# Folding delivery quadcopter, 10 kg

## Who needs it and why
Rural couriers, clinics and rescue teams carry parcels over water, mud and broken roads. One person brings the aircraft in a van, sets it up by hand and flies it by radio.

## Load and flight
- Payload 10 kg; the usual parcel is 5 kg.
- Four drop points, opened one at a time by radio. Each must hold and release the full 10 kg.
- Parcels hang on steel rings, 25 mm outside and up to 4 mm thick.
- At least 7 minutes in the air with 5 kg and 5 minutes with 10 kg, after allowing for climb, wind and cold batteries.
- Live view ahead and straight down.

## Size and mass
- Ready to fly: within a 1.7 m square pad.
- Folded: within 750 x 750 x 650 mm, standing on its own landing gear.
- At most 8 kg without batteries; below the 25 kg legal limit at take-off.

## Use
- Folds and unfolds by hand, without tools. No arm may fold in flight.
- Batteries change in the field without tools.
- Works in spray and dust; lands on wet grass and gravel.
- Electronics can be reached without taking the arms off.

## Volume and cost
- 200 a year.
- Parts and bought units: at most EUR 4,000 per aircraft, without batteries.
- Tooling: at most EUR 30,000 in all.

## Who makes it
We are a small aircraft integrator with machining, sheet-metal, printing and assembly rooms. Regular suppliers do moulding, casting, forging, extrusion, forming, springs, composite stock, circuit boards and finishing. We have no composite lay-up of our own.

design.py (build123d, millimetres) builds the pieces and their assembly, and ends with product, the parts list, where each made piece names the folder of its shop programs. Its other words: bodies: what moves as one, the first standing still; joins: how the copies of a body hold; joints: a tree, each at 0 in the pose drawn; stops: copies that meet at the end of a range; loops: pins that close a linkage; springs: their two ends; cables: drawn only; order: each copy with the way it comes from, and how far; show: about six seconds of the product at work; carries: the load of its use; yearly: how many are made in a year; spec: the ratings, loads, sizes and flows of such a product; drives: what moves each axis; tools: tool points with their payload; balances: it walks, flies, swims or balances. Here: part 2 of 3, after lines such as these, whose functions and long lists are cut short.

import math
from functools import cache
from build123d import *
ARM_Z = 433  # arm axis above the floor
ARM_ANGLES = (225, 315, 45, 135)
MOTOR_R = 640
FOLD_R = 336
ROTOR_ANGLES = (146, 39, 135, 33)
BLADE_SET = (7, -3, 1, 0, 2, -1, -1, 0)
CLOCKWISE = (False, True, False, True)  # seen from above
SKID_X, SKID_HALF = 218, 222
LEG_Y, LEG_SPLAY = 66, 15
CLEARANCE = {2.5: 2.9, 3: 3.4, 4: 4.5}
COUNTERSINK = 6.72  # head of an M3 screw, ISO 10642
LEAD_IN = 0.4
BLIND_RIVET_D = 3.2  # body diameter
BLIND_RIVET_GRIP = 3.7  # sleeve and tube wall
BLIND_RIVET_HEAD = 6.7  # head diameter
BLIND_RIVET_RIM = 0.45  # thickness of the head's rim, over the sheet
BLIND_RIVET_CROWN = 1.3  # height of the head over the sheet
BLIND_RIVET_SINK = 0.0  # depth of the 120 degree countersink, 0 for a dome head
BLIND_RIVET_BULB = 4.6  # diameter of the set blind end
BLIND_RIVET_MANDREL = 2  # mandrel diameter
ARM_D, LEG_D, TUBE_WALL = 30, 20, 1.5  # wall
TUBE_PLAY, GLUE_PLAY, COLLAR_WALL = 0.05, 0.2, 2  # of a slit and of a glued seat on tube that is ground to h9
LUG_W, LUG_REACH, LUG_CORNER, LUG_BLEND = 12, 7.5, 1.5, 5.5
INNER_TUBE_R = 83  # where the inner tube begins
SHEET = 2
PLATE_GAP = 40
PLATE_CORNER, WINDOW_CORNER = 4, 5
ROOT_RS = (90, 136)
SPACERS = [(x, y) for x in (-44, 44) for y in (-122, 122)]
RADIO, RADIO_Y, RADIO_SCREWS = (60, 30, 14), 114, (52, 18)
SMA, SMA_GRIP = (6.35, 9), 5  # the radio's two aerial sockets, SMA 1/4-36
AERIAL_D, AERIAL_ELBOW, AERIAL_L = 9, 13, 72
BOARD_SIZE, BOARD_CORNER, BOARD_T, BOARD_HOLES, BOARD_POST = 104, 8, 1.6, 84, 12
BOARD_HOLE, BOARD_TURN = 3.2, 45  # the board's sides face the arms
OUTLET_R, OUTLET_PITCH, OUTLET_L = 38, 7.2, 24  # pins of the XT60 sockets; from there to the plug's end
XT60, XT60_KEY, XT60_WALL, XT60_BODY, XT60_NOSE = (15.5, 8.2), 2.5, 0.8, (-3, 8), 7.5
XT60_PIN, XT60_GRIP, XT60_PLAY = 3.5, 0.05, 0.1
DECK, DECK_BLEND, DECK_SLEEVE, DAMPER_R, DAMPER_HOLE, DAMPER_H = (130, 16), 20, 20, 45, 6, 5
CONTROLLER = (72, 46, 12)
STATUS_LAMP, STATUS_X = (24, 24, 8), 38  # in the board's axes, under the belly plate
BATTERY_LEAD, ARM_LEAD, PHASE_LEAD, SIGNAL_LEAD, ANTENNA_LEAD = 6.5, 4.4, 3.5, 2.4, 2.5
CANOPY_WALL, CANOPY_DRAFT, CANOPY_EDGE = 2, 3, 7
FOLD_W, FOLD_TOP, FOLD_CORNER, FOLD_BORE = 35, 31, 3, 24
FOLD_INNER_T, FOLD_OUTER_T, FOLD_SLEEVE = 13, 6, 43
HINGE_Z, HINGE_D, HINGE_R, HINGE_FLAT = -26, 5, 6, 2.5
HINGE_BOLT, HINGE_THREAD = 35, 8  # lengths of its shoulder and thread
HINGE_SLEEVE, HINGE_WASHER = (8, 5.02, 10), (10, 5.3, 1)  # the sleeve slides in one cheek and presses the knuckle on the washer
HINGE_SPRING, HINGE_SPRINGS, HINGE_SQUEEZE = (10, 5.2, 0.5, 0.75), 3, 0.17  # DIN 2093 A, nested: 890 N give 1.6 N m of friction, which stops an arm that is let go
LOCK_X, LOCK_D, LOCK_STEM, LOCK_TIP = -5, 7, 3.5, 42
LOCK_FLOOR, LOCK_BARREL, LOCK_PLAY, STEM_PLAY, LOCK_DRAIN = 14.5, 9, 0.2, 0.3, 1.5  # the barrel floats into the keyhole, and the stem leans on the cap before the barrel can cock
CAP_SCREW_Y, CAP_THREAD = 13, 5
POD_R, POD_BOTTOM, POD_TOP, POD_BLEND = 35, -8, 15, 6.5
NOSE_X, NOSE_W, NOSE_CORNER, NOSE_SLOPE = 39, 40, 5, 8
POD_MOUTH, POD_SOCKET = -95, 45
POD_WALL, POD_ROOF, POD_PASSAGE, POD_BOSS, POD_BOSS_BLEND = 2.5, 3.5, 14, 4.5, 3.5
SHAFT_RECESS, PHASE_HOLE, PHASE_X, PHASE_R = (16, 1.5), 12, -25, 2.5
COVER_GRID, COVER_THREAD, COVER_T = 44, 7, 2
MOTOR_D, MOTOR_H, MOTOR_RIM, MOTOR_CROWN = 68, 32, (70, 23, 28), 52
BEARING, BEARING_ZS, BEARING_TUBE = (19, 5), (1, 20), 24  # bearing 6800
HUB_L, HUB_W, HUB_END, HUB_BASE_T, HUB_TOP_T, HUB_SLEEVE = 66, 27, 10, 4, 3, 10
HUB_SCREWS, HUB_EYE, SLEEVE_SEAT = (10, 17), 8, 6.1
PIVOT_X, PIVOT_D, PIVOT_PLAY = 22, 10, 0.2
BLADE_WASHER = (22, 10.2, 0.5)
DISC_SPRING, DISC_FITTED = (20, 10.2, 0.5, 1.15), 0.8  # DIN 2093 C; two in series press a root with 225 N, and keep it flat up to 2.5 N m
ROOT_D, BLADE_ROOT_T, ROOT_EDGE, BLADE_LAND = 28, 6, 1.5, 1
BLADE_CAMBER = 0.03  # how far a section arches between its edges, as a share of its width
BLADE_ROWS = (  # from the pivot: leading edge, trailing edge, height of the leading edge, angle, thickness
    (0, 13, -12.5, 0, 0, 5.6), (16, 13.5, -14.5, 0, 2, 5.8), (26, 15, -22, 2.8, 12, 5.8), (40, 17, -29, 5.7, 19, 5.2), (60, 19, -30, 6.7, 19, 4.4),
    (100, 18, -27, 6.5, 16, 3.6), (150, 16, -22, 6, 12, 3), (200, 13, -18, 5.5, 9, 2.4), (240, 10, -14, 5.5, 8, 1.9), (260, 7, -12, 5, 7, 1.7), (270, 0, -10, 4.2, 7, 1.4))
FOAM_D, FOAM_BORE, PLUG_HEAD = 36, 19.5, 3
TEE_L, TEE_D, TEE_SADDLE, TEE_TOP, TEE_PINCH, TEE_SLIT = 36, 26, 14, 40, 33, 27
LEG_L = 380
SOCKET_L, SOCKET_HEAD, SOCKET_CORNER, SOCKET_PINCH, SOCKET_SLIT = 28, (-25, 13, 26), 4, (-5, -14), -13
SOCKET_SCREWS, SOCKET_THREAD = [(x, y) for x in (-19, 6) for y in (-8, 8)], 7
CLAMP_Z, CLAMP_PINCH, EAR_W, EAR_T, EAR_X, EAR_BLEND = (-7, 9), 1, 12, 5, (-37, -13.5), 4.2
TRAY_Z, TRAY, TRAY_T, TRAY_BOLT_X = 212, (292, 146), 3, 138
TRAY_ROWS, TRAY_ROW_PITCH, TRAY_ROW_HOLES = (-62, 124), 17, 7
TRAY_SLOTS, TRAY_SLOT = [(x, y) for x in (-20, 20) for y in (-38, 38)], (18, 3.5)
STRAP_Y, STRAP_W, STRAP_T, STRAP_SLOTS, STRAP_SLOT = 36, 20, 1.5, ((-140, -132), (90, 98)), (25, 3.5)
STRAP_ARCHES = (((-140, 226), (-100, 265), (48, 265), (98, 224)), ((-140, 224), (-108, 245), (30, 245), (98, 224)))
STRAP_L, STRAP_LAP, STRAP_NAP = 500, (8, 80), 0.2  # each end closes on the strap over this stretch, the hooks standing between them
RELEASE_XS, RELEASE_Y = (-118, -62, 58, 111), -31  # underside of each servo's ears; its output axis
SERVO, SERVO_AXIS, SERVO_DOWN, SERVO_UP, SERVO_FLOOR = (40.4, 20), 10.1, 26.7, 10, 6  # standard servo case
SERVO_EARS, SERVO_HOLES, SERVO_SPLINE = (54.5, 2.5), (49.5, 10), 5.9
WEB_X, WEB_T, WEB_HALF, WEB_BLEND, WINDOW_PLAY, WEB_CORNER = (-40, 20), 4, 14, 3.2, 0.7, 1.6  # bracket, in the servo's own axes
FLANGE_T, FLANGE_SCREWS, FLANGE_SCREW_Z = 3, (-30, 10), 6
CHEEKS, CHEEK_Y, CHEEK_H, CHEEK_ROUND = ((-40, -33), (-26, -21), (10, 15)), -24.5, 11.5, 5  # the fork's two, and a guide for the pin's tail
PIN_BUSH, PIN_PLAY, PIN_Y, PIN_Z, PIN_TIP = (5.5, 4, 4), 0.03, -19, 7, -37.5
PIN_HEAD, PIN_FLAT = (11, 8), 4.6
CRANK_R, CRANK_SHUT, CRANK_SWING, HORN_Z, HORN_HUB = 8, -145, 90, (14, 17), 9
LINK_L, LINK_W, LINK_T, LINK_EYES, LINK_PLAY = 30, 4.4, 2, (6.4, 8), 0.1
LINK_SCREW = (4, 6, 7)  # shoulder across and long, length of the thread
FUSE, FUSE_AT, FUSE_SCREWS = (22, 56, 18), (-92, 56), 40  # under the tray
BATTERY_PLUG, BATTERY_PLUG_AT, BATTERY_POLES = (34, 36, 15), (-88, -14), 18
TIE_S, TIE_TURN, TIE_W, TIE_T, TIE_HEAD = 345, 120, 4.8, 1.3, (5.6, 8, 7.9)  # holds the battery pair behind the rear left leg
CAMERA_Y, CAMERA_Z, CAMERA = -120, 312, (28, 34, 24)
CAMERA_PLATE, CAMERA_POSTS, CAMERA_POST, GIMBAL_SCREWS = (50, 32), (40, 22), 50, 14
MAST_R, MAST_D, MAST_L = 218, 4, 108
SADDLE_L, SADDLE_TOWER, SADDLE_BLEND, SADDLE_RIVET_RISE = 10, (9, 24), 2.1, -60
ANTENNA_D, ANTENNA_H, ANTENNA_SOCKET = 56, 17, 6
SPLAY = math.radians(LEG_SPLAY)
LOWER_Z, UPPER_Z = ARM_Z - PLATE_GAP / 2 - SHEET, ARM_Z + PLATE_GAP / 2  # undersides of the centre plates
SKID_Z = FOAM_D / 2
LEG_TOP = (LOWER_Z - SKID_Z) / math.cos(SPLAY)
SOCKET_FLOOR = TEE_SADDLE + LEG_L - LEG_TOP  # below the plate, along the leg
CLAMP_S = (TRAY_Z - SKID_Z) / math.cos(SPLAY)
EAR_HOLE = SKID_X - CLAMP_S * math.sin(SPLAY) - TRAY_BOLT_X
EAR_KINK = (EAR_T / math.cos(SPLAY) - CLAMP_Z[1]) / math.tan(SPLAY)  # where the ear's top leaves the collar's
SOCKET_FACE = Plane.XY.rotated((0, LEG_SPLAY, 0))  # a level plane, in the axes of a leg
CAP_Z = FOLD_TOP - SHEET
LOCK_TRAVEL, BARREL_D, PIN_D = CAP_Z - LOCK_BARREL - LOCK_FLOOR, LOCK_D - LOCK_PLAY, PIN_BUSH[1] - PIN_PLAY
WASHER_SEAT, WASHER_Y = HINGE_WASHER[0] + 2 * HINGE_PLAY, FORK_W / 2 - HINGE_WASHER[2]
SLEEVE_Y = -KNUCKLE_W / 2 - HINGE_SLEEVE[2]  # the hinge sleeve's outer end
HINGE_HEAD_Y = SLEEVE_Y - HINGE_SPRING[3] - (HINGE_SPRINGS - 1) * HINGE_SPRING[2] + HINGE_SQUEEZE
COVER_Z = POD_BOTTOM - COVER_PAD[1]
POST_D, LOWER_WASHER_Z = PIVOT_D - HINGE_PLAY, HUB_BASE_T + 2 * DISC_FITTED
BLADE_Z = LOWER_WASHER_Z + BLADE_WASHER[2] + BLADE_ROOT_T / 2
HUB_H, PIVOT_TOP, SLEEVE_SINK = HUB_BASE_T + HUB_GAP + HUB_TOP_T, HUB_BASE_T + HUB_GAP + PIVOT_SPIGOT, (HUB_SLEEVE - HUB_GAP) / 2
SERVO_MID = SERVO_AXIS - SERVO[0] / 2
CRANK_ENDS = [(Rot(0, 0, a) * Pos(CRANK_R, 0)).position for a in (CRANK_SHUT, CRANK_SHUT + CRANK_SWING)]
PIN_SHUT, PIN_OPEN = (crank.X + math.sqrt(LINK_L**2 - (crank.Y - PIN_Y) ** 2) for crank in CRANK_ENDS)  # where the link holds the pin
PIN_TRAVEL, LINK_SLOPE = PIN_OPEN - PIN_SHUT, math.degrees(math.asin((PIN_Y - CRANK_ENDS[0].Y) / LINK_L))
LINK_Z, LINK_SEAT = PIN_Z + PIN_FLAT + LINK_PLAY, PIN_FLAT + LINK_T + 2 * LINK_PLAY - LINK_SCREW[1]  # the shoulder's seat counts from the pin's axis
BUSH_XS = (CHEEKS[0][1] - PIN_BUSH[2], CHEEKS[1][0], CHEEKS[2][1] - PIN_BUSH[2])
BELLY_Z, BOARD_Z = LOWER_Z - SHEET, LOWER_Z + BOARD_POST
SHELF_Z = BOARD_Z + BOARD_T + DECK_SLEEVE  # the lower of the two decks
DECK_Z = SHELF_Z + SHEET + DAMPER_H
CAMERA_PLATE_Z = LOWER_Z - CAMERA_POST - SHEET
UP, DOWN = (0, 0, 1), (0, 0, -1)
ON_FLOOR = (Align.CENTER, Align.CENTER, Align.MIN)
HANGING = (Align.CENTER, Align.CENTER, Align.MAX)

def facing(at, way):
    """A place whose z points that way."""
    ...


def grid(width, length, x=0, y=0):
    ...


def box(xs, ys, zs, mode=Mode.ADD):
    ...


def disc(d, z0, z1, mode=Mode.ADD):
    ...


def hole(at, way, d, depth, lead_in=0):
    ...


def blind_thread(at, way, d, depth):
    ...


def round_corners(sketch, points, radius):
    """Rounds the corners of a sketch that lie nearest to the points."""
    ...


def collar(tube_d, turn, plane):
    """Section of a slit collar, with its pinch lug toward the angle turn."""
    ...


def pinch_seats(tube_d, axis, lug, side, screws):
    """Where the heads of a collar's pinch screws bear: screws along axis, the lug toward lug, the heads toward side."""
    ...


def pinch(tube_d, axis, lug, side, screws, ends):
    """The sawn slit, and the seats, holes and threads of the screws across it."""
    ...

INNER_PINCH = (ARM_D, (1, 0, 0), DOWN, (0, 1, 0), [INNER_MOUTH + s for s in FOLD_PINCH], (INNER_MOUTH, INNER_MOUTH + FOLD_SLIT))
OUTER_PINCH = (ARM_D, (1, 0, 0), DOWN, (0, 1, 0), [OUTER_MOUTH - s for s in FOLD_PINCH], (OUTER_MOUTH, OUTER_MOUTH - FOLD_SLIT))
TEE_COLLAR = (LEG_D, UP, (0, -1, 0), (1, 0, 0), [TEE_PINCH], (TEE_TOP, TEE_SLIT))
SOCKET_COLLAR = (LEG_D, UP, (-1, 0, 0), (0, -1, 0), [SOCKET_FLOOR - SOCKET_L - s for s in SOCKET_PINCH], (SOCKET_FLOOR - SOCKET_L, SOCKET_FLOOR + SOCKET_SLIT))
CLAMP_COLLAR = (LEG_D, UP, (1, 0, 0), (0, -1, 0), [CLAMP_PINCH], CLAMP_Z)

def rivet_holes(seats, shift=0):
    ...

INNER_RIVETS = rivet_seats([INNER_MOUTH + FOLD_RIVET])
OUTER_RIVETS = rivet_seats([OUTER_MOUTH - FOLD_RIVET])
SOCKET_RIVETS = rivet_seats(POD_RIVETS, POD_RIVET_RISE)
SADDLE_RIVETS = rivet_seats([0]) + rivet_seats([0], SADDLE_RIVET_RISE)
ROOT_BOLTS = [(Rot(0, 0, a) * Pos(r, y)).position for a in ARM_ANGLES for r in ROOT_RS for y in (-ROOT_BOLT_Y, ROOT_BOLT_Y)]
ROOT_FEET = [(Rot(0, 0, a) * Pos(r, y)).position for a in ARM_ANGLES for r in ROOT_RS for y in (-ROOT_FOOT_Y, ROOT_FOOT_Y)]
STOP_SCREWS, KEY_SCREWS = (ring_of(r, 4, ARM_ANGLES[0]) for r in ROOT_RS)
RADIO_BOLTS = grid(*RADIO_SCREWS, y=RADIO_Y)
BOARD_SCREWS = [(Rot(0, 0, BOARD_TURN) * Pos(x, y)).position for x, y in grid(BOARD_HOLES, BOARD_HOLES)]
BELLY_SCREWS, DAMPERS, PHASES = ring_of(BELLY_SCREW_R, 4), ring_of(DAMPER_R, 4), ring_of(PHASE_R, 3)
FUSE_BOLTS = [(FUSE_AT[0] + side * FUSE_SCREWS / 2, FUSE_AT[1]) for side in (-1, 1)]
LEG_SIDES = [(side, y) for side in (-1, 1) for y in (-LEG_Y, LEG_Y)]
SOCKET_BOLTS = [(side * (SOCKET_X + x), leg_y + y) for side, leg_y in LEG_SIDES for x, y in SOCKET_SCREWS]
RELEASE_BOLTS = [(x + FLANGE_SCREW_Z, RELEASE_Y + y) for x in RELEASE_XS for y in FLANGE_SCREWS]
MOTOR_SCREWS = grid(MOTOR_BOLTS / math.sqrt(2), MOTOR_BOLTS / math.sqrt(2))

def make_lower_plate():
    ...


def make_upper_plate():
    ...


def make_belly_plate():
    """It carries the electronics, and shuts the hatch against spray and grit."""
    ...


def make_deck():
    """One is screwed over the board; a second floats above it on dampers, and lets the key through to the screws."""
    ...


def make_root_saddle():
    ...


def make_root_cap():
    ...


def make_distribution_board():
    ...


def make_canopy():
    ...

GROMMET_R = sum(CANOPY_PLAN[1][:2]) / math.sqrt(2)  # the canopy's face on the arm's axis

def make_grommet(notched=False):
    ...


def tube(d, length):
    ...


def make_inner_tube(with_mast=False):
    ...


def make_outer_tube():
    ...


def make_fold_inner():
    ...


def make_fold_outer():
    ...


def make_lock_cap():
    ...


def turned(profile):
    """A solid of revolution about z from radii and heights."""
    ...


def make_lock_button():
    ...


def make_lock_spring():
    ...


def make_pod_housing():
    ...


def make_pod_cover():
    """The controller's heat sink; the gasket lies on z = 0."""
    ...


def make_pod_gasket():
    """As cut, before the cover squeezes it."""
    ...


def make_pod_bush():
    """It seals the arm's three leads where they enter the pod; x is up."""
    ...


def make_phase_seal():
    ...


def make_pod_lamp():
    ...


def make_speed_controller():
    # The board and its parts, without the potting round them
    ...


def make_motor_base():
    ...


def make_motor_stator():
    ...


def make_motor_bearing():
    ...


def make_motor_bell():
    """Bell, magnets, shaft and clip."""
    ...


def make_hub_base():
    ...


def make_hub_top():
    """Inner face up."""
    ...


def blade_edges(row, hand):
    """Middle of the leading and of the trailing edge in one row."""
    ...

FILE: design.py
def blade_rows():
    """The rows at even steps, on a curve through the given ones that doesn't overshoot them."""
    rates = [[(v - u) / (b[0] - a[0]) for u, v in zip(a, b)] for a, b in zip(BLADE_ROWS, BLADE_ROWS[1:])]
    slopes = [rates[0], *([2 * p * q / (p + q) if p * q > 0 else 0 for p, q in zip(a, b)] for a, b in zip(rates, rates[1:])), rates[-1]]
    rows, count = [], 45
    for i in range(count + 1):
        x = BLADE_ROWS[0][0] + (BLADE_ROWS[-1][0] - BLADE_ROWS[0][0]) * i / count
        k = max(j for j in range(len(rates)) if BLADE_ROWS[j][0] <= x)
        h = BLADE_ROWS[k + 1][0] - BLADE_ROWS[k][0]
        t = (x - BLADE_ROWS[k][0]) / h
        rows.append([(1 + 2 * t) * (1 - t) ** 2 * a + t * (1 - t) ** 2 * h * p + t * t * (3 - 2 * t) * b + t * t * (t - 1) * h * q for a, b, p, q in zip(BLADE_ROWS[k], BLADE_ROWS[k + 1], slopes[k], slopes[k + 1])])
    return rows


def blade_blend(row):
    """From 0 in the flat root to 1 in the full aerofoil."""
    return math.sin(math.pi / 2 * min(max(row[0], 0) / BLADE_ROWS[4][0], 1)) ** 2


def blade_arch(row, hand, s):
    """A point on the arch from the leading edge (0) to the trailing edge (1)."""
    lead, trail = blade_edges(row, hand)
    rise = BLADE_CAMBER * abs(lead.Y - trail.Y) * blade_blend(row)
    return lead + (trail - lead) * s + Vector(0, 0, 4 * s * (1 - s) * rise)


def blade_section(row, hand):
    """A cambered aerofoil with a narrow land at both edges, where the mould parts."""
    stations, fullness = (0, 0.06, 0.18, 0.35, 0.6, 0.82, 1), (0, 0.5, 0.87, 1, 0.8, 0.42, 0)
    share = 0.5 + 0.3 * blade_blend(row)  # of the thickness, above the arch
    faces = [[blade_arch(row, hand, s) + Vector(0, 0, side * (BLADE_LAND / 2 + part * f * (row[5] - BLADE_LAND))) for s, f in zip(stations, fullness)] for side, part in ((1, share), (-1, 1 - share))]
    back, face = (Edge.make_spline(points, parameters=stations) for points in faces)
    return Wire([back, Edge.make_line(faces[0][-1], faces[1][-1]), face, Edge.make_line(faces[1][0], faces[0][0])])


def blade(hand):
    """About its pivot; hand is 1 if it turns anticlockwise."""
    with BuildPart() as blade_:
        Cylinder(ROOT_D / 2, BLADE_ROOT_T, rotation=(0, 0, 180))
        fillet(blade_.edges().filter_by(GeomType.CIRCLE), ROOT_EDGE)
        add(Solid.make_loft([blade_section(row, hand) for row in blade_rows()]))
        Hole((PIVOT_D + PIVOT_PLAY) / 2)
    return blade_.part


@cache
def make_blade_ccw():
    return blade(1)


@cache
def make_blade_cw():
    return blade(-1)


# ---------------------------------------------------------------- landing gear
def socket_plan():
    with BuildSketch() as plan:
        with Locations((sum(SOCKET_HEAD[:2]) / 2, 0)):
            RectangleRounded(SOCKET_HEAD[1] - SOCKET_HEAD[0], SOCKET_HEAD[2], SOCKET_CORNER)
    return plan.sketch


@cache
def make_leg_socket():
    """About the leg's axis, where that meets the lower plate; +x is outboard."""
    mouth = SOCKET_FLOOR - SOCKET_L
    with BuildPart() as socket:
        extrude(Plane.XY.offset(SOCKET_FLOOR) * socket_plan(), SOCKET_L)
        split(bisect_by=SOCKET_FACE, keep=Keep.BOTTOM)
        extrude(collar(LEG_D, 180, Plane.XY.offset(mouth)), SOCKET_L)
        hole((0, 0, mouth), UP, LEG_D + TUBE_PLAY, SOCKET_L, LEAD_IN)
        pinch(*SOCKET_COLLAR)
        for x, y in SOCKET_SCREWS:
            blind_thread(SOCKET_FACE.from_local_coords((x, y)), -SOCKET_FACE.z_dir, 3, SOCKET_THREAD)
    return socket.part


@cache
def make_skid_tee():
    with BuildPart() as tee:
        with BuildSketch(Plane.XZ):
            Circle(TEE_D / 2)
            Rectangle(TEE_D, TEE_SADDLE, align=(Align.CENTER, Align.MIN))
        extrude(amount=TEE_L / 2, both=True)
        extrude(collar(LEG_D, -90, Plane.XY.offset(TEE_SADDLE)), TEE_TOP - TEE_SADDLE)
        hole((0, 0, TEE_TOP), DOWN, LEG_D + TUBE_PLAY, TEE_TOP - TEE_SADDLE, LEAD_IN)
        for way in (-1, 1):
            hole((0, way * TEE_L / 2, 0), (0, -way, 0), LEG_D + GLUE_PLAY, TEE_L, LEAD_IN)
        pinch(*TEE_COLLAR)
    return tee.part


def clamp_plan():
    with BuildSketch() as plan:
        add(collar(LEG_D, 0, Plane.XY))
        Rectangle(-EAR_X[0], EAR_W, align=(Align.MAX, Align.CENTER))
        round_corners(plan, [(-LEG_D / 2, y) for y in (-EAR_W / 2, EAR_W / 2)], LUG_BLEND)
        round_corners(plan, [(EAR_X[0], y) for y in (-EAR_W / 2, EAR_W / 2)], SOCKET_CORNER)
    return plan.sketch


def clamp_side():
    """Side view of the tray clamp: a collar with an ear that lies level."""
    low, high = CLAMP_Z
    under = lambda x: -x * math.tan(SPLAY)
    thick = EAR_T / math.cos(SPLAY)
    tip, root = EAR_X
    with BuildSketch() as side:
        Polygon((LEG_D, low), (LEG_D, high), (EAR_KINK, high), (tip, under(tip) + thick), (tip, under(tip)), (root, under(root)), (root, low), align=None)
        round_corners(side, [(root, under(root))], EAR_BLEND)
    return side.sketch


@cache
def make_tray_clamp():
    """About the leg's axis, at the height of the tray's top; +x is outboard."""
    with BuildPart() as clamp:
        extrude(Plane.XY.offset(CLAMP_Z[0]) * clamp_plan(), 2 * LEG_D)
        extrude(Plane.XZ * clamp_side(), LEG_D, both=True, mode=Mode.INTERSECT)
        hole((0, 0, CLAMP_Z[1]), DOWN, LEG_D + TUBE_PLAY, LEG_D, LEAD_IN)
        pinch(*CLAMP_COLLAR)
        hole(SOCKET_FACE.from_local_coords((-EAR_HOLE, 0)), SOCKET_FACE.z_dir, 4, 2 * EAR_T)
    return clamp.part


@cache
def make_leg():
    return tube(LEG_D, LEG_L)


@cache
def make_skid_tube():
    return tube(LEG_D, 2 * (SKID_HALF - PLUG_HEAD))


def foam_sleeve(length):
    with BuildPart() as sleeve:
        disc(FOAM_D, 0, length)
        disc(FOAM_BORE, 0, length, Mode.SUBTRACT)
    return sleeve.part


END_SLEEVE, MIDDLE_SLEEVE = SKID_HALF - LEG_Y - TEE_L / 2, 2 * LEG_Y - TEE_L


@cache
def make_end_sleeve():
    return foam_sleeve(END_SLEEVE)


@cache
def make_middle_sleeve():
    return foam_sleeve(MIDDLE_SLEEVE)


@cache
def make_skid_plug():
    bore = LEG_D - 2 * TUBE_WALL
    with BuildPart() as plug:
        disc(LEG_D, 0, PLUG_HEAD)
        fillet(plug.edges().sort_by(Axis.Z)[-1], 1.2)
        disc(bore - 2.4, -11, 0)
        for z in (-3, -6, -9):  # ribs
            disc(bore, z, z + 1)
        disc(bore - 4.8, -11, 0, Mode.SUBTRACT)
    return plug.part


# ---------------------------------------------------------------- tray and releases
@cache
def make_tray():
    """Its cut edges, which hands, straps and leads meet, are broken 0.2 to 0.5 by tumbling before it is painted."""
    with BuildPart() as tray:
        with BuildSketch():
            RectangleRounded(*TRAY, PLATE_CORNER)
            with GridLocations(2 * TRAY_BOLT_X, 2 * LEG_Y, 2, 2):
                Circle(CLEARANCE[4] / 2, mode=Mode.SUBTRACT)
            with Locations(*RELEASE_BOLTS, *FUSE_BOLTS):
                Circle(CLEARANCE[3] / 2, mode=Mode.SUBTRACT)
            with Locations(*[(x, 0) for x in TRAY_ROWS]):
                with GridLocations(0, TRAY_ROW_PITCH, 1, TRAY_ROW_HOLES):
                    Circle(CLEARANCE[3] / 2, mode=Mode.SUBTRACT)
            with Locations(*TRAY_SLOTS):
                SlotOverall(*TRAY_SLOT, rotation=90, mode=Mode.SUBTRACT)
            with Locations(*[(x, y) for pair in STRAP_SLOTS for x in pair for y in (-STRAP_Y, STRAP_Y)]):
                SlotOverall(*STRAP_SLOT, rotation=90, mode=Mode.SUBTRACT)
        extrude(amount=TRAY_T)
        with Locations(*[(x, y, TRAY_T) for x, y in RELEASE_BOLTS + FUSE_BOLTS]):  # the packs lie over these screws
            CounterSinkHole(CLEARANCE[3] / 2, COUNTERSINK / 2, counter_sink_angle=90)
    return tray.part


@cache
def make_strap(k):
    """A slack strap, each end looped round the bridge between two slots of the tray and closed on its inner face."""
    (a, b), (c, d) = STRAP_SLOTS
    under, over = TRAY_Z - TRAY_T - STRAP_T / 2, TRAY_Z + STRAP_T / 2
    with BuildLine() as line:
        FilletPolyline((a, under), *STRAP_ARCHES[k], (d, under), radius=16)
    arch = line.wire()
    runs = [arch]
    for end, outer, inner in ((0, a, b), (1, d, c)):
        shares = [abs(end - s / arch.length) for s in range(STRAP_LAP[0], STRAP_LAP[1] + 1, 6)]
        lap = [arch @ s + (arch % s).cross(Vector(UP)) * (STRAP_T + STRAP_NAP) for s in shares]
        with BuildLine() as tail:
            Polyline((outer, under), (inner, under), (inner, over), (lap[0].X, over), *lap)
        runs.append(tail.wire())
    with BuildPart() as strap:
        with BuildSketch(Plane.XZ):
            for run in runs:
                make_face(run.offset_2d(STRAP_T / 2).edges())
        extrude(amount=STRAP_W / 2, both=True)
    return strap.part


def bracket_web():
    """It is cut away between the cheeks, so that a load ring hangs plumb."""
    teeth = [corner for a, b in CHEEKS for corner in ((a, -WEB_HALF), (a, CHEEK_Y), (b, CHEEK_Y), (b, -WEB_HALF))][1:]
    roots = [corner for corner in teeth if corner[1] == -WEB_HALF]
    with BuildSketch() as web:
        Polygon(*teeth, (WEB_X[1], -WEB_HALF), (WEB_X[1], WEB_HALF), (WEB_X[0], WEB_HALF), align=None)
        round_corners(web, roots[:2], WEB_CORNER)
        round_corners(web, roots[2:], WEB_BLEND)
    return web.sketch


def servo_window():
    with BuildSketch() as window:
        with Locations((SERVO_MID, 0)):
            RectangleRounded(SERVO[0] + 2 * WINDOW_PLAY, SERVO[1] + WINDOW_PLAY, WEB_CORNER)
    return window.sketch


@cache
def make_release_bracket():
    """In the servo's axes: z is its output, +y is up, and the fork lies ahead at -x."""
    inner = WEB_HALF - FLANGE_T
    with BuildPart() as bracket:
        extrude(bracket_web(), -WEB_T)
        extrude(servo_window(), -WEB_T, mode=Mode.SUBTRACT)
        for x, y in grid(*SERVO_HOLES, x=SERVO_MID):
            hole((x, y, 0), DOWN, 3, WEB_T)
        box(WEB_X, (inner, WEB_HALF), (0, CHEEK_H))
        for cheek in CHEEKS:
            box(cheek, (CHEEK_Y, -inner), (0, CHEEK_H))
        fillet(bracket.edges().filter_by(Axis.X).group_by(Axis.Y)[0], CHEEK_ROUND)
        hole((WEB_X[0], PIN_Y, PIN_Z), (1, 0, 0), PIN_BUSH[0], WEB_X[1] - WEB_X[0])
        for x in FLANGE_SCREWS:
            hole((x, WEB_HALF, FLANGE_SCREW_Z), (0, -1, 0), 3, FLANGE_T)
    return bracket.part


def pin_profile():
    """Radius and height of the release pin's outline from its tip down; the link's screw crosses it at 0."""
    tip, head = PIN_SHUT - PIN_TIP, PIN_HEAD[1] / 2
    return [(PIN_D / 2 - LEAD_IN, tip), (PIN_D / 2, tip - 2 * LEAD_IN), (PIN_D / 2, head), (PIN_HEAD[0] / 2, head), (PIN_HEAD[0] / 2, -head)]


@cache
def make_release_pin():
    with BuildPart() as pin:
        add(turned(pin_profile()))
        split(bisect_by=Plane.YZ.offset(PIN_FLAT), keep=Keep.BOTTOM)
        hole((LINK_SEAT, 0, 0), (1, 0, 0), LINK_SCREW[0], PIN_FLAT)
        hole((LINK_SEAT, 0, 0), (-1, 0, 0), 3, PIN_HEAD[0])
    return pin.part


LINK_HOLES = ((0, 3 + LINK_PLAY), (LINK_L, LINK_SCREW[0]))


def link_blank():
    with BuildSketch() as blank:
        Rectangle(LINK_L, LINK_W, align=(Align.MIN, Align.CENTER))
        for x, d in zip((0, LINK_L), LINK_EYES):
            with Locations((x, 0)):
                Circle(d / 2)
        fillet(blank.vertices().filter_by(lambda v: abs(v.Y) > 1), LINK_T)
    return blank.sketch


@cache
def make_release_link():
    with BuildPart() as link:
        extrude(link_blank(), LINK_T)
        for x, d in LINK_HOLES:
            hole((x, 0, 0), UP, d, LINK_T)
    return link.part


def servo_slice(z0, z1):
    with BuildPart() as case:
        with BuildSketch(Plane.XY.offset(z0)):
            with Locations((SERVO_MID, 0)):
                RectangleRounded(*SERVO, 1.5)
        extrude(amount=z1 - z0)
    return case.part


@cache
def make_servo_floor():
    return servo_slice(-SERVO_DOWN, SERVO_FLOOR - SERVO_DOWN)


@cache
def make_servo_middle():
    return servo_slice(SERVO_FLOOR - SERVO_DOWN, 0)


@cache
def make_servo_top():
    with BuildPart() as top:
        add(servo_slice(0, SERVO_UP))
        with BuildSketch():
            with Locations((SERVO_MID, 0)):
                RectangleRounded(SERVO_EARS[0], SERVO[1], 1.5)
                with GridLocations(*SERVO_HOLES, 2, 2):
                    Circle(CLEARANCE[3] / 2, mode=Mode.SUBTRACT)
        extrude(amount=SERVO_EARS[1])
        disc(13, SERVO_UP, SERVO_UP + 1.6)
        disc(SERVO_SPLINE + 0.1, SERVO_UP - 4, HORN_Z[0], Mode.SUBTRACT)
    return top.part


@cache
def make_servo_horn():
    """Output shaft, 25-tooth clamp horn and its screw; the arm lies along +x."""
    with BuildPart() as horn:
        with BuildSketch(Plane.XY.offset(HORN_Z[0])):
            with Locations((CRANK_R / 2, 0)):
                SlotCenterToCenter(CRANK_R, 7)
            with Locations((CRANK_R, 0)):
                Circle(3 / 2, mode=Mode.SUBTRACT)  # tapped M3
        extrude(amount=HORN_Z[1] - HORN_Z[0])
        disc(HORN_HUB, SERVO_UP + 2, HORN_Z[1])
        disc(SERVO_SPLINE, SERVO_UP - 4, HORN_Z[1] + 1.5)
    return horn.part


# ---------------------------------------------------------------- camera, antenna and avionics
@cache
def make_camera_plate():
    with BuildPart() as plate:
        with BuildSketch():
            RectangleRounded(*CAMERA_PLATE, PLATE_CORNER)
            with Locations(*grid(*CAMERA_POSTS), (-GIMBAL_SCREWS / 2, 0), (GIMBAL_SCREWS / 2, 0)):
                Circle(CLEARANCE[3] / 2, mode=Mode.SUBTRACT)
            with Locations((0, CAMERA_POSTS[1] / 2)):  # for the lead
                Circle(3, mode=Mode.SUBTRACT)
        extrude(amount=SHEET)
    return plate.part


GIMBAL_TOP = CAMERA_PLATE_Z - CAMERA_Z


@cache
def make_gimbal():
    """Base, arm and tilt motor, about the tilt axis."""
    side = CAMERA[0] / 2 + 0.5
    with BuildPart() as gimbal:
        box((-12, 12), (-13, 13), (GIMBAL_TOP - 15, GIMBAL_TOP))
        fillet(gimbal.edges().filter_by(Axis.Z), 3)
        with BuildSketch(Plane.XZ):
            Polygon((side, 0), (side + 3, 0), (side + 3, 22), (12, GIMBAL_TOP - 12), (3, GIMBAL_TOP - 12), (4, 24), (side, 22), align=None)
        extrude(amount=8, both=True)
        with Locations(facing((side, 0, 0), (1, 0, 0))):
            Cylinder(11, 6, align=ON_FLOOR)
        hole((side, 0, 0), (1, 0, 0), 6.1, 5)
        for x in (-GIMBAL_SCREWS / 2, GIMBAL_SCREWS / 2):
            hole((x, 0, GIMBAL_TOP), DOWN, 3, 6)
    return gimbal.part


@cache
def make_camera():
    front = -CAMERA[1] / 2
    with BuildPart() as camera:
        Box(*CAMERA)
        fillet(camera.edges(), 3)
        with Locations(facing((0, front, 0), (0, -1, 0))):
            Cylinder(8.5, 7, align=ON_FLOOR)
        hole((0, front - 7, 0), (0, 1, 0), 12, 2, 1)
        with Locations(facing((CAMERA[0] / 2, 0, 0), (1, 0, 0))):
            Cylinder(3, 5.5, align=ON_FLOOR)
    return camera.part


def saddle_section():
    r = ARM_D / 2 + COLLAR_WALL
    with BuildSketch() as section:
        Circle(r)
        Rectangle(*SADDLE_TOWER, align=(Align.CENTER, Align.MIN))
        round_corners(section, [(y, r) for y in (-SADDLE_TOWER[0] / 2, SADDLE_TOWER[0] / 2)], SADDLE_BLEND)
        Circle((ARM_D + GLUE_PLAY) / 2, mode=Mode.SUBTRACT)
    return section.sketch


@cache
def make_mast_saddle():
    with BuildPart() as saddle:
        extrude(Plane.YZ * saddle_section(), SADDLE_L / 2, both=True)
        hole((0, 0, SADDLE_TOWER[1]), DOWN, MAST_D + 0.1, SADDLE_TOWER[1])
        rivet_holes(SADDLE_RIVETS)
    return saddle.part


@cache
def make_mast():
    with BuildPart() as mast:
        disc(MAST_D, 0, MAST_L)
    return mast.part


@cache
def make_antenna():
    r = ANTENNA_D / 2
    with BuildPart() as antenna:
        add(turned([(r - 9, ANTENNA_H), (r - 4, ANTENNA_H - 2), (r - 3, ANTENNA_H - 7), (r, ANTENNA_H - 8), (r, 3), (r - 3, 0), (6, 0), (4, -ANTENNA_SOCKET)]))
        hole((0, 0, -ANTENNA_SOCKET), UP, MAST_D + 0.1, ANTENNA_SOCKET)
    return antenna.part


def case(size, sockets=()):
    """An electronic unit's case, with a socket at each of these places on its front and rear faces."""
    with BuildPart() as unit:
        Box(*size, align=ON_FLOOR)
        fillet(unit.edges().filter_by(Axis.Z), 3)
        for x in sockets:
            for side in (-1, 1):
                box((x - 5, x + 5), (side * (size[1] / 2 - 3), side * size[1] / 2), (size[2] / 2 - 2.5, size[2] / 2 + 2.5), Mode.SUBTRACT)
    return unit.part


CONTROLLER_SOCKETS, RADIO_SOCKETS = (-24, -8, 8, 24), (-18, 0, 18)


@cache
def make_flight_controller():
    return case(CONTROLLER, CONTROLLER_SOCKETS)


@cache
def make_radio():
    with BuildPart() as radio:
        add(case(RADIO, RADIO_SOCKETS))
        with GridLocations(*RADIO_SCREWS, 2, 2):
            Hole(CLEARANCE[3] / 2)
        with Locations(facing((0, 0, RADIO[2] / 2), (1, 0, 0))):
            Cylinder(SMA[0] / 2, RADIO[0] + 2 * SMA[1])
    return radio.part


@cache
def make_aerial():
    """A sleeve dipole along x on an angled SMA plug; the plug's nut lies along z."""
    with BuildPart() as aerial:
        with BuildSketch():
            RegularPolygon(4, 6, major_radius=False)
        extrude(amount=SMA_GRIP + 2)
        disc(SMA[0], SMA_GRIP, AERIAL_ELBOW)
        disc(SMA[0], 0, SMA_GRIP, Mode.SUBTRACT)
        with Locations(facing((-AERIAL_D / 2, 0, AERIAL_ELBOW), (1, 0, 0))):
            Cone(AERIAL_D / 2, AERIAL_D / 3, AERIAL_L, align=ON_FLOOR)
        fillet(aerial.edges().sort_by(Axis.X)[-1], AERIAL_D / 4)
    return aerial.part


@cache
def make_status_lamp():
    return case(STATUS_LAMP)


@cache
def make_damper():
    top = DAMPER_H + SHEET
    with BuildPart() as damper:
        neck = DAMPER_HOLE / 2
        add(turned([(neck, top + 1.2), (neck + 1, top), (neck, top), (neck, DAMPER_H), (neck + 1.5, DAMPER_H), (neck + 2.5, DAMPER_H / 2), (neck + 1.5, 0), (neck, 0), (neck, -SHEET), (neck + 1, -SHEET), (neck, -SHEET - 1.2)]))
        Hole(neck - 1.2)
    return damper.part


def xt60_section(x, inset=0):
    with BuildSketch() as section:
        with Locations((0, XT60[1] / 2)):
            Rectangle(XT60[0] - 2 * inset, XT60[1] - 2 * inset)
        chamfer(section.vertices().group_by(Axis.X)[0], XT60_KEY - inset / 2)  # the key
    return Plane.YZ.offset(x) * section.sketch


def xt60_contacts(d):
    with BuildSketch() as contacts:
        with Locations(*[(side * OUTLET_PITCH / 2, XT60[1] / 2) for side in (-1, 1)]):
            Circle(d / 2)
    return Plane.YZ.offset(XT60_BODY[1]) * contacts.sketch


@cache
def make_arm_connector():  # XT60, angled socket
    with BuildPart() as socket:
        extrude(xt60_section(XT60_BODY[0]), XT60_BODY[1] - XT60_BODY[0])
        extrude(xt60_section(XT60_BODY[1], XT60_WALL + XT60_PLAY), XT60_NOSE)
        extrude(xt60_contacts(XT60_PIN - XT60_GRIP), XT60_NOSE, mode=Mode.SUBTRACT)
    return socket.part


@cache
def make_arm_plug():  # XT60
    with BuildPart() as plug:
        extrude(xt60_section(XT60_BODY[1]), OUTLET_L - XT60_BODY[1])
        extrude(xt60_section(XT60_BODY[1], XT60_WALL), XT60_NOSE, mode=Mode.SUBTRACT)
        extrude(xt60_contacts(XT60_PIN), XT60_NOSE)
    return plug.part


@cache
def make_fuse_holder():
    """Base and snap-on lid; its base lies on z = 0."""
    with BuildPart() as holder:
        Box(*FUSE, align=HANGING)
        fillet(holder.edges().filter_by(Axis.Z), 3)
        with BuildSketch(Plane.XY.offset(-5)):  # the lid's seam
            Rectangle(*FUSE[:2])
            RectangleRounded(FUSE[0] - 1, FUSE[1] - 1, 2.5, mode=Mode.SUBTRACT)
        extrude(amount=0.5, mode=Mode.SUBTRACT)
        for side in (-1, 1):
            hole((0, side * FUSE_SCREWS / 2, 0), DOWN, 3, 6)
            hole((0, side * FUSE[1] / 2, -FUSE[2] + 7), (0, -side, 0), BATTERY_LEAD + 1, 4)
    return holder.part


TIED_R = (LEG_D + BATTERY_LEAD) / 2
TIED_PAIR = [(math.sqrt(TIED_R**2 - BATTERY_LEAD**2 / 4), side * BATTERY_LEAD / 2) for side in (-1, 1)]


@cache
def make_cable_tie():
    """Drawn tight round a leg and the battery pair, its tail cut off."""
    with BuildSketch() as bundle:
        Circle(LEG_D / 2)
        x, r = TIED_PAIR[0][0], BATTERY_LEAD / 2
        lean = math.asin(r / TIED_R) + math.acos((LEG_D / 2 - r) / TIED_R)  # of the straight runs
        flank = [(LEG_D / 2 * math.cos(lean), LEG_D / 2 * math.sin(lean)), (x + r * math.cos(lean), r + r * math.sin(lean)), (x + r, r)]
        Polygon(*[(a, -b) for a, b in flank], *flank[::-1], align=None)
        with Locations(*TIED_PAIR):
            Circle(r)
    with BuildPart() as tie:
        with BuildSketch():
            add(bundle.sketch)
            offset(amount=TIE_T)
            add(bundle.sketch, mode=Mode.SUBTRACT)
        extrude(amount=TIE_W / 2, both=True)
        with Locations((x + r, 0)):
            Box(*TIE_HEAD, align=(Align.MIN, Align.CENTER, Align.CENTER))
    return tie.part


@cache
def make_battery_plug():  # QS8 anti-spark
    with BuildPart() as plug:
        Box(*BATTERY_PLUG, align=ON_FLOOR)
        chamfer(plug.edges().filter_by(Axis.Y).group_by(Axis.X)[0], 3)  # the key
        for x in (-BATTERY_POLES / 2, BATTERY_POLES / 2):
            hole((x, -BATTERY_PLUG[1] / 2, BATTERY_PLUG[2] / 2), (0, 1, 0), 8, 14)
    return plug.part


# ---------------------------------------------------------------- standard parts
def hexagon_socket(top, across, depth):
    with BuildSketch(Plane.XY.offset(top)) as key:
        RegularPolygon(across / 2, 6, major_radius=False)
    extrude(key.sketch, -depth, mode=Mode.SUBTRACT)

@cache
def make_cap_screw(d, length):  # ISO 4762
    head, key = {3: (5.5, 2.5), 4: (7, 3)}[d]
    with BuildPart() as screw:
        disc(head, 0, d)
        chamfer(screw.edges().sort_by(Axis.Z)[-1], d / 10)
        disc(d, -length, 0)
        hexagon_socket(d, key, d / 2)
    return screw.part


def button_head(d, height, key):
    with BuildPart() as head:
        with BuildSketch(Plane.XZ):
            with BuildLine():
                Polyline((0.7 * key, height), (0, height), (0, 0), (d / 2, 0), (d / 2, 0.15 * height))
                RadiusArc((0.7 * key, height), (d / 2, 0.15 * height), 0.55 * d)
            make_face()
        revolve(axis=Axis.Z)
        hexagon_socket(height, key, 0.6 * height)
    return head.part


@cache
def make_button_screw(d, length):  # ISO 7380
    with BuildPart() as screw:
        add(button_head(*{2.5: (4.7, 1.4, 1.5), 3: (5.7, 1.65, 2), 4: (7.6, 2.2, 2.5)}[d]))
        disc(d, -length, 0)
    return screw.part


@cache
def make_countersunk_screw(length):  # ISO 10642, M3
    with BuildPart() as screw:
        add(turned([(COUNTERSINK / 2, 0), (3 / 2, (3 - COUNTERSINK) / 2), (3 / 2, -length)]))
        hexagon_socket(0, 2, 1.1)
    return screw.part


@cache
def make_hinge_bolt():  # shoulder 5, thread M4
    with BuildPart() as screw:
        add(button_head(HINGE_SPRING[0], 2.6, 2.5))
        disc(HINGE_D, -HINGE_BOLT, 0)
        disc(4, -HINGE_BOLT - HINGE_THREAD, -HINGE_BOLT)
    return screw.part


@cache
def make_link_screw():  # shoulder 4 f9, thread M3; the shoulder seats on z = 0
    d, shoulder, length = LINK_SCREW
    with BuildPart() as screw:
        disc(7, shoulder, shoulder + 3)
        disc(d - PIN_PLAY, 0, shoulder)
        disc(3, -length, 0)
        hexagon_socket(shoulder + 3, 2, 1.5)
    return screw.part


@cache
def make_lock_nut():  # ISO 10511, M4
    with BuildPart() as nut:
        with BuildSketch():
            RegularPolygon(7 / 2, 6, major_radius=False)
        extrude(amount=3.2)
        disc(6.6, 3.2, 5)
        chamfer(nut.edges().sort_by(Axis.Z)[-1], 0.5)
        Hole(4 / 2)
    return nut.part


@cache
def make_blind_rivet_body():
    bore, back = BLIND_RIVET_MANDREL / 2, -BLIND_RIVET_GRIP
    with BuildPart() as body:
        with BuildSketch(Plane.XZ):
            with BuildLine():
                Polyline((BLIND_RIVET_HEAD / 2, BLIND_RIVET_RIM), (BLIND_RIVET_HEAD / 2, 0), (BLIND_RIVET_D / 2, -BLIND_RIVET_SINK), (BLIND_RIVET_D / 2, back))
                Spline((BLIND_RIVET_D / 2, back), (BLIND_RIVET_BULB / 2, back - 0.4 * BLIND_RIVET_D), (0.54 * BLIND_RIVET_D, back - BLIND_RIVET_D), tangents=((1, 0), (-0.2, -1)))  # swollen by the mandrel
                Polyline((0.54 * BLIND_RIVET_D, back - BLIND_RIVET_D), (bore, back - BLIND_RIVET_D), (bore, BLIND_RIVET_CROWN))
                ThreePointArc((bore, BLIND_RIVET_CROWN), (0.32 * BLIND_RIVET_HEAD, BLIND_RIVET_RIM + 0.72 * (BLIND_RIVET_CROWN - BLIND_RIVET_RIM)), (BLIND_RIVET_HEAD / 2, BLIND_RIVET_RIM))
            make_face()
        revolve(axis=Axis.Z)
    return body.part


@cache
def make_blind_rivet_mandrel():
    top, tail = 0.3 * BLIND_RIVET_CROWN, -BLIND_RIVET_GRIP - BLIND_RIVET_D
    with BuildPart() as mandrel:
        with Locations((0, 0, (top + tail) / 2)):
            Cylinder(BLIND_RIVET_MANDREL / 2, top - tail)  # broken off inside the head
        with Locations((0, 0, tail - 0.2 * BLIND_RIVET_D)):
            Cylinder(0.46 * BLIND_RIVET_D, 0.4 * BLIND_RIVET_D)
        fillet(mandrel.edges().group_by(Axis.Z)[0], 0.25 * BLIND_RIVET_D)
    return mandrel.part


@cache
def make_disc_spring(outside, bore, thickness, free):
    """Unloaded; its inner edge lies on z = 0 and its outer edge below."""
    with BuildPart() as spring:
        with BuildSketch(Plane.XZ):
            Polygon((outside / 2, -free), (outside / 2, thickness - free), (bore / 2, 0), (bore / 2, -thickness), align=None)
        revolve(axis=Axis.Z)
    return spring.part


@cache
def make_ring(outside, bore, height):
    """Spacers, sleeves and washers."""
    with BuildPart() as ring:
        disc(outside, 0, height)
        disc(bore, 0, height, Mode.SUBTRACT)
    return ring.part


# ---------------------------------------------------------------- places
OVER = Rot(180, 0, 0)
ARMS = [Pos(0, 0, ARM_Z) * Rot(0, 0, a) for a in ARM_ANGLES]
FOLDS = [arm * Pos(FOLD_R, 0, 0) for arm in ARMS]
PODS = [arm * Pos(MOTOR_R, 0, 0) for arm in ARMS]
MOTORS = [pod * Pos(0, 0, POD_TOP) for pod in PODS]
BELLS = [motor * Rot(0, 0, stopped - a) for motor, stopped, a in zip(MOTORS, ROTOR_ANGLES, ARM_ANGLES)]
HUBS = [bell * Pos(0, 0, MOTOR_H) for bell in BELLS]
PIVOTS = [hub * Rot(0, 0, a) * Pos(PIVOT_X, 0, 0) for hub in HUBS for a in (0, 180)]
ROOTS = [arm * Pos(r, 0, 0) for arm in ARMS for r in ROOT_RS]
MAST = ARMS[0] * Pos(MAST_R, 0, 0)
TEES = [Pos(side * SKID_X, y, SKID_Z) * Rot(0, -side * LEG_SPLAY, 0) for side, y in LEG_SIDES]
LEGS = [tee * Rot(0, 0, 90 - 90 * side) for tee, (side, _) in zip(TEES, LEG_SIDES)]  # +x outboard
SOCKETS = [leg * Pos(0, 0, LEG_TOP) for leg in LEGS]
CLAMPS = [leg * Pos(0, 0, CLAMP_S) for leg in LEGS]
SKIDS = [facing((side * SKID_X, 0, SKID_Z), (0, 1, 0)) for side in (-1, 1)]
SKID_ENDS = [skid * turn for skid in SKIDS for turn in (OVER, Location())]
SERVOS = [Plane((x, RELEASE_Y, TRAY_Z - TRAY_T - WEB_HALF), x_dir=(0, 1, 0), z_dir=(1, 0, 0)).location for x in RELEASE_XS]
HORNS = [servo * Rot(0, 0, CRANK_SHUT) for servo in SERVOS]
PINS = [servo * Pos(PIN_SHUT, PIN_Y, PIN_Z) for servo in SERVOS]
HINGES = [fold * facing((0, 0, HINGE_Z), (0, 1, 0)) for fold in FOLDS]  # z runs along the bolt, from its head to its nut
AERIALS = [Plane((side * (RADIO[0] / 2 + SMA[1] - SMA_GRIP), RADIO_Y, LOWER_Z - RADIO[2] / 2), x_dir=DOWN, z_dir=(side, 0, 0)).location for side in (-1, 1)]
FUSE_PLACE = Pos(*FUSE_AT, TRAY_Z - TRAY_T) * Rot(0, 0, 90)
BOARD, BELLY = (Pos(0, 0, z) * Rot(0, 0, BOARD_TURN) for z in (BOARD_Z, BELLY_Z))
OUTLETS = [arm * Pos(OUTLET_R, 0, BOARD_Z + BOARD_T - ARM_Z) for arm in ARMS]
GROMMETS = [arm * Pos(GROMMET_R, 0, 0) * Rot(0, 90 - CANOPY_DRAFT, 0) for arm in ARMS]
TIED = TEES[1] * Rot(0, 0, TIE_TURN)


def pinch_screws(places, sizes):
    return [at * facing(seat, sizes[3]) for at in places for seat in pinch_seats(*sizes[:5])]


def rivets(places, seats):
    return [at * facing(*seat) for at in places for seat in seats]


def at_height(points, z, turn=Location()):
    return [Pos(*tuple(p)[:2], z) * turn for p in points]


if __name__ == "__main__":
    assembly = Compound(children=[
        Pos(0, 0, LOWER_Z) * make_lower_plate(),  # Lower plate-1
        Pos(0, 0, UPPER_Z) * make_upper_plate(),  # Upper plate-1
        *[at * make_ring(6, 3, PLATE_GAP) for at in at_height(SPACERS + BELLY_SCREWS, LOWER_Z + SHEET)],  # Spacer
        *[at * make_button_screw(3, 8) for at in at_height(SPACERS, LOWER_Z, OVER) + at_height(SPACERS + BELLY_SCREWS, UPPER_Z + SHEET)],  # Spacer screw
        *[at * OVER * make_root_saddle() for at in ROOTS],  # Root saddle
        *[at * make_button_screw(3, 6) for at in at_height(ROOT_FEET, LOWER_Z, OVER)],  # Saddle screw
        *[at * make_root_cap() for at in ROOTS],  # Root cap
        *[at * make_cap_screw(3, 30) for at in at_height(ROOT_BOLTS, LOWER_Z, OVER)],  # Root bolt
        *[at * make_button_screw(3, 8) for at in at_height(ROOT_BOLTS, UPPER_Z + SHEET)],  # Root screw
        *[at * make_button_screw(3, 10) for at in at_height(STOP_SCREWS, UPPER_Z + SHEET)],  # Stop screw
        *[at * make_button_screw(3, 10) for at in at_height(KEY_SCREWS, LOWER_Z, OVER)],  # Key screw
        Pos(0, 0, BELLY_Z) * make_belly_plate(),  # Belly plate-1
        *[at * make_button_screw(3, 10) for at in at_height(BELLY_SCREWS, BELLY_Z, OVER)],  # Belly screw
        FUSE_PLACE * make_fuse_holder(),  # Main fuse-1
        *[at * make_countersunk_screw(8) for at in at_height(FUSE_BOLTS, TRAY_Z)],  # Fuse screw
        *[at * make_ring(6, 3, BOARD_POST) for at in at_height(BOARD_SCREWS, LOWER_Z)],  # Board post
        *[at * make_button_screw(3, 6) for at in at_height(BOARD_SCREWS, BELLY_Z, OVER)],  # Board screw
        BOARD * make_distribution_board(),  # Distribution board-1
        *[at * make_arm_connector() for at in OUTLETS],  # Arm connector
        *[at * make_arm_plug() for at in OUTLETS],  # Arm plug
        *[at * make_ring(6, 3.2, DECK_SLEEVE) for at in at_height(BOARD_SCREWS, BOARD_Z + BOARD_T)],  # Deck sleeve
        *[Pos(0, 0, z) * make_deck() for z in (SHELF_Z, DECK_Z)],  # Deck
        *[at * make_cap_screw(3, 30) for at in at_height(BOARD_SCREWS, SHELF_Z + SHEET)],  # Deck screw
        *[at * make_damper() for at in at_height(DAMPERS, SHELF_Z + SHEET)],  # Damper
        Pos(0, 0, DECK_Z + SHEET) * make_flight_controller(),  # Flight controller-1
        Pos(0, RADIO_Y, LOWER_Z) * OVER * make_radio(),  # Radio-1
        *[at * make_cap_screw(3, 18) for at in at_height(RADIO_BOLTS, LOWER_Z - RADIO[2], OVER)],  # Radio screw
        *[at * make_aerial() for at in AERIALS],  # Aerial
        BELLY * Pos(STATUS_X, 0, 0) * OVER * make_status_lamp(),  # Status lamp-1
        Pos(0, 0, ARM_Z) * make_canopy(),  # Canopy-1
        GROMMETS[0] * make_grommet(True),  # Antenna grommet-1
        *[at * make_grommet() for at in GROMMETS[1:]],  # Grommet
        BELLY * OVER * make_grommet(),  # Lead grommet-1
        ARMS[0] * Pos(INNER_TUBE_R, 0, 0) * make_inner_tube(True),  # Antenna tube-1
        *[arm * Pos(INNER_TUBE_R, 0, 0) * make_inner_tube() for arm in ARMS[1:]],  # Inner tube
        *[at * make_fold_inner() for at in FOLDS],  # Fold inner
        *[at * make_fold_outer() for at in FOLDS],  # Fold outer
        *[at * Pos(0, 0, HINGE_HEAD_Y) * OVER * make_hinge_bolt() for at in HINGES],  # Hinge bolt
        *[at * Pos(0, 0, SLEEVE_Y - k * HINGE_SPRING[2]) * make_disc_spring(*HINGE_SPRING) for at in HINGES for k in range(HINGE_SPRINGS)],  # Hinge spring
        *[at * Pos(0, 0, SLEEVE_Y) * make_ring(*HINGE_SLEEVE) for at in HINGES],  # Hinge sleeve
        *[at * Pos(0, 0, WASHER_Y) * make_ring(*HINGE_WASHER) for at in HINGES],  # Hinge washer
        *[at * Pos(0, 0, FOLD_W / 2) * make_lock_nut() for at in HINGES],  # Hinge nut
        *[at * Pos(LOCK_X, 0, LOCK_FLOOR) * make_lock_spring() for at in FOLDS],  # Lock spring
        *[at * Pos(LOCK_X, 0, CAP_Z - LOCK_BARREL) * make_lock_button() for at in FOLDS],  # Lock button
        *[at * Pos(0, 0, CAP_Z) * make_lock_cap() for at in FOLDS],  # Lock cap
        *[at * Pos(LOCK_X, y, FOLD_TOP) * make_button_screw(2.5, 6) for at in FOLDS for y in (-CAP_SCREW_Y, CAP_SCREW_Y)],  # Lock screw
        *[at * make_cap_screw(3, 12) for at in pinch_screws(FOLDS, INNER_PINCH)],  # Inner pinch screw
        *[at * make_cap_screw(3, 12) for at in pinch_screws(FOLDS, OUTER_PINCH)],  # Outer pinch screw
        *[at * make_blind_rivet_body() for at in rivets(FOLDS, INNER_RIVETS)],  # Inner rivet
        *[at * make_blind_rivet_mandrel() for at in rivets(FOLDS, INNER_RIVETS)],  # Inner mandrel
        *[at * make_blind_rivet_body() for at in rivets(FOLDS, OUTER_RIVETS)],  # Outer rivet
        *[at * make_blind_rivet_mandrel() for at in rivets(FOLDS, OUTER_RIVETS)],  # Outer mandrel
        *[at * Pos(FOLD_OUTER_T, 0, 0) * make_outer_tube() for at in FOLDS],  # Outer tube
        *[at * make_pod_housing() for at in PODS],  # Pod housing
        *[at * Plane((POD_MOUTH + POD_SOCKET, 0, 0), x_dir=UP, z_dir=(1, 0, 0)).location * make_pod_bush() for at in PODS],  # Pod bush
        *[at * Pos(PHASE_X, 0, 0) * make_phase_seal() for at in MOTORS],  # Phase seal
        *[at * make_blind_rivet_body() for at in rivets(PODS, SOCKET_RIVETS)],  # Pod rivet
        *[at * make_blind_rivet_mandrel() for at in rivets(PODS, SOCKET_RIVETS)],  # Pod mandrel
        *[at * Pos(NOSE_X, 0, POD_BOTTOM) * make_pod_lamp() for at in PODS],  # Pod lamp
        *[at * Pos(0, 0, COVER_Z) * make_speed_controller() for at in PODS],  # Speed controller
        *[at * Pos(0, 0, COVER_Z) * make_pod_gasket() for at in PODS],  # Pod gasket
        *[at * Pos(0, 0, COVER_Z) * make_pod_cover() for at in PODS],  # Pod cover
        *[pod * at * make_button_screw(3, 8) for pod in PODS for at in at_height(grid(COVER_GRID, COVER_GRID), COVER_Z - COVER_T, OVER)],  # Cover screw
        *[at * make_motor_base() for at in MOTORS],  # Motor base
        *[at * make_motor_stator() for at in MOTORS],  # Motor stator
        *[at * Pos(0, 0, z) * make_motor_bearing() for at in MOTORS for z in BEARING_ZS],  # Motor bearing
        *[at * make_motor_bell() for at in BELLS],  # Motor bell
        *[motor * at * make_cap_screw(4, 8) for motor in MOTORS for at in at_height(MOTOR_SCREWS, -POD_ROOF, OVER)],  # Motor screw
        *[at * make_hub_base() for at in HUBS],  # Hub base
        *[hub * at * make_ring(6, 3.2, HUB_SLEEVE) for hub in HUBS for at in at_height(grid(*HUB_SCREWS), HUB_BASE_T - SLEEVE_SINK)],  # Hub sleeve
        *[at * Pos(0, 0, HUB_H) * OVER * make_hub_top() for at in HUBS],  # Hub top
        *[hub * at * make_button_screw(3, 20) for hub in HUBS for at in at_height(grid(*HUB_SCREWS), HUB_H)],  # Hub screw
        *[at * Pos(0, 0, HUB_BASE_T + DISC_FITTED) * turn * make_disc_spring(*DISC_SPRING) for at in PIVOTS for turn in (Location(), OVER)],  # Disc spring
        *[at * Pos(0, 0, LOWER_WASHER_Z) * make_ring(*BLADE_WASHER) for at in PIVOTS],  # Lower washer
        *[at * Pos(0, 0, BLADE_Z + BLADE_ROOT_T / 2) * make_ring(*BLADE_WASHER) for at in PIVOTS],  # Upper washer
        *[at * Pos(0, 0, BLADE_Z) * Rot(0, 0, BLADE_SET[k]) * make_blade_ccw() for k, at in enumerate(PIVOTS) if not CLOCKWISE[k // 2]],  # Blade CCW
        *[at * Pos(0, 0, BLADE_Z) * Rot(0, 0, BLADE_SET[k]) * make_blade_cw() for k, at in enumerate(PIVOTS) if CLOCKWISE[k // 2]],  # Blade CW
        *[at * Pos(0, 0, HUB_H) * make_button_screw(4, 10) for at in PIVOTS],  # Blade bolt
        MAST * make_mast_saddle(),  # Mast saddle-1
        *[at * make_blind_rivet_body() for at in rivets([MAST], SADDLE_RIVETS)],  # Saddle rivet
        *[at * make_blind_rivet_mandrel() for at in rivets([MAST], SADDLE_RIVETS)],  # Saddle mandrel
        MAST * Pos(0, 0, ARM_D / 2) * make_mast(),  # Mast-1
        MAST * Pos(0, 0, ARM_D / 2 + MAST_L) * make_antenna(),  # Antenna-1
        *[at * make_leg_socket() for at in SOCKETS],  # Leg socket
        *[at * make_button_screw(3, 8) for at in at_height(SOCKET_BOLTS, LOWER_Z + SHEET)],  # Socket screw
        *[at * make_cap_screw(3, 12) for at in pinch_screws(SOCKETS, SOCKET_COLLAR)],  # Socket pinch screw
        *[at * Pos(0, 0, TEE_SADDLE) * make_leg() for at in LEGS],  # Leg
        *[at * make_tray_clamp() for at in CLAMPS],  # Tray clamp
        *[at * make_cap_screw(3, 12) for at in pinch_screws(CLAMPS, CLAMP_COLLAR)],  # Clamp pinch screw
        *[at * make_skid_tee() for at in TEES],  # Skid tee
        *[at * make_cap_screw(3, 12) for at in pinch_screws(TEES, TEE_COLLAR)],  # Tee pinch screw
        *[at * Pos(0, 0, PLUG_HEAD - SKID_HALF) * make_skid_tube() for at in SKIDS],  # Skid tube
        *[at * Pos(0, 0, -MIDDLE_SLEEVE / 2) * make_middle_sleeve() for at in SKIDS],  # Middle sleeve
        *[at * Pos(0, 0, SKID_HALF - END_SLEEVE) * make_end_sleeve() for at in SKID_ENDS],  # End sleeve
        *[at * Pos(0, 0, SKID_HALF - PLUG_HEAD) * make_skid_plug() for at in SKID_ENDS],  # Skid plug
        Pos(0, 0, TRAY_Z - TRAY_T) * make_tray(),  # Tray-1
        *[at * make_button_screw(4, 8) for at in at_height(grid(2 * TRAY_BOLT_X, 2 * LEG_Y), TRAY_Z - TRAY_T, OVER)],  # Tray screw
        Pos(0, -STRAP_Y, 0) * make_strap(0),  # Front strap-1
        Pos(0, STRAP_Y, 0) * make_strap(1),  # Rear strap-1
        *[Pos(*BATTERY_PLUG_AT, TRAY_Z + k * BATTERY_PLUG[2]) * make_battery_plug() for k in range(2)],  # Battery plug
        TIED * Pos(0, 0, TIE_S) * make_cable_tie(),  # Cable tie-1
        *[at * make_release_bracket() for at in SERVOS],  # Release bracket
        *[at * make_countersunk_screw(6) for at in at_height(RELEASE_BOLTS, TRAY_Z)],  # Bracket screw
        *[at * make_servo_floor() for at in SERVOS],  # Servo floor
        *[at * make_servo_middle() for at in SERVOS],  # Servo middle
        *[at * make_servo_top() for at in SERVOS],  # Servo top
        *[servo * at * make_button_screw(3, 6) for servo in SERVOS for at in at_height(grid(*SERVO_HOLES, x=SERVO_MID), SERVO_EARS[1])],  # Servo screw
        *[at * make_servo_horn() for at in HORNS],  # Servo horn
        *[at * Pos(CRANK_R, 0, HORN_Z[1]) * make_cap_screw(3, 5) for at in HORNS],  # Crank pin
        *[at * facing((x, PIN_Y, PIN_Z), (1, 0, 0)) * make_ring(*PIN_BUSH) for at in SERVOS for x in BUSH_XS],  # Pin bush
        *[at * Rot(0, -90, 0) * make_release_pin() for at in PINS],  # Release pin
        *[at * Pos(CRANK_ENDS[0]) * Pos(0, 0, LINK_Z) * Rot(0, 0, LINK_SLOPE) * make_release_link() for at in SERVOS],  # Release link
        *[at * Pos(0, 0, LINK_SEAT) * make_link_screw() for at in PINS],  # Link screw
        *[at * make_ring(6, 3, CAMERA_POST) for at in at_height(grid(*CAMERA_POSTS, y=CAMERA_Y), LOWER_Z - CAMERA_POST)],  # Camera post
        *[at * make_button_screw(3, 8) for at in at_height(grid(*CAMERA_POSTS, y=CAMERA_Y), LOWER_Z + SHEET) + at_height(grid(*CAMERA_POSTS, y=CAMERA_Y), CAMERA_PLATE_Z, OVER)],  # Post screw
        Pos(0, CAMERA_Y, CAMERA_PLATE_Z) * make_camera_plate(),  # Camera plate-1
        *[Pos(x, CAMERA_Y, CAMERA_PLATE_Z + SHEET) * make_button_screw(3, 6) for x in (-GIMBAL_SCREWS / 2, GIMBAL_SCREWS / 2)],  # Gimbal screw
        Pos(0, CAMERA_Y, CAMERA_Z) * make_gimbal(),  # Gimbal-1
        Pos(0, CAMERA_Y, CAMERA_Z) * make_camera(),  # Camera-1
    ])


# ---------------------------------------------------------------- the product
def named(piece, count, block=0):
    """Names of the copies in one block of count."""
    return [f"{piece}-{block * count + k + 1}" for k in range(count)]


def one(piece, k):
    return f"{piece}-{k + 1}"


def point(place, *p):
    return [round(v, 3) for v in (place * Pos(*p)).position]


def way(place, *v):
    return [round(c, 6) for c in (place * Pos(*v)).position - place.position]
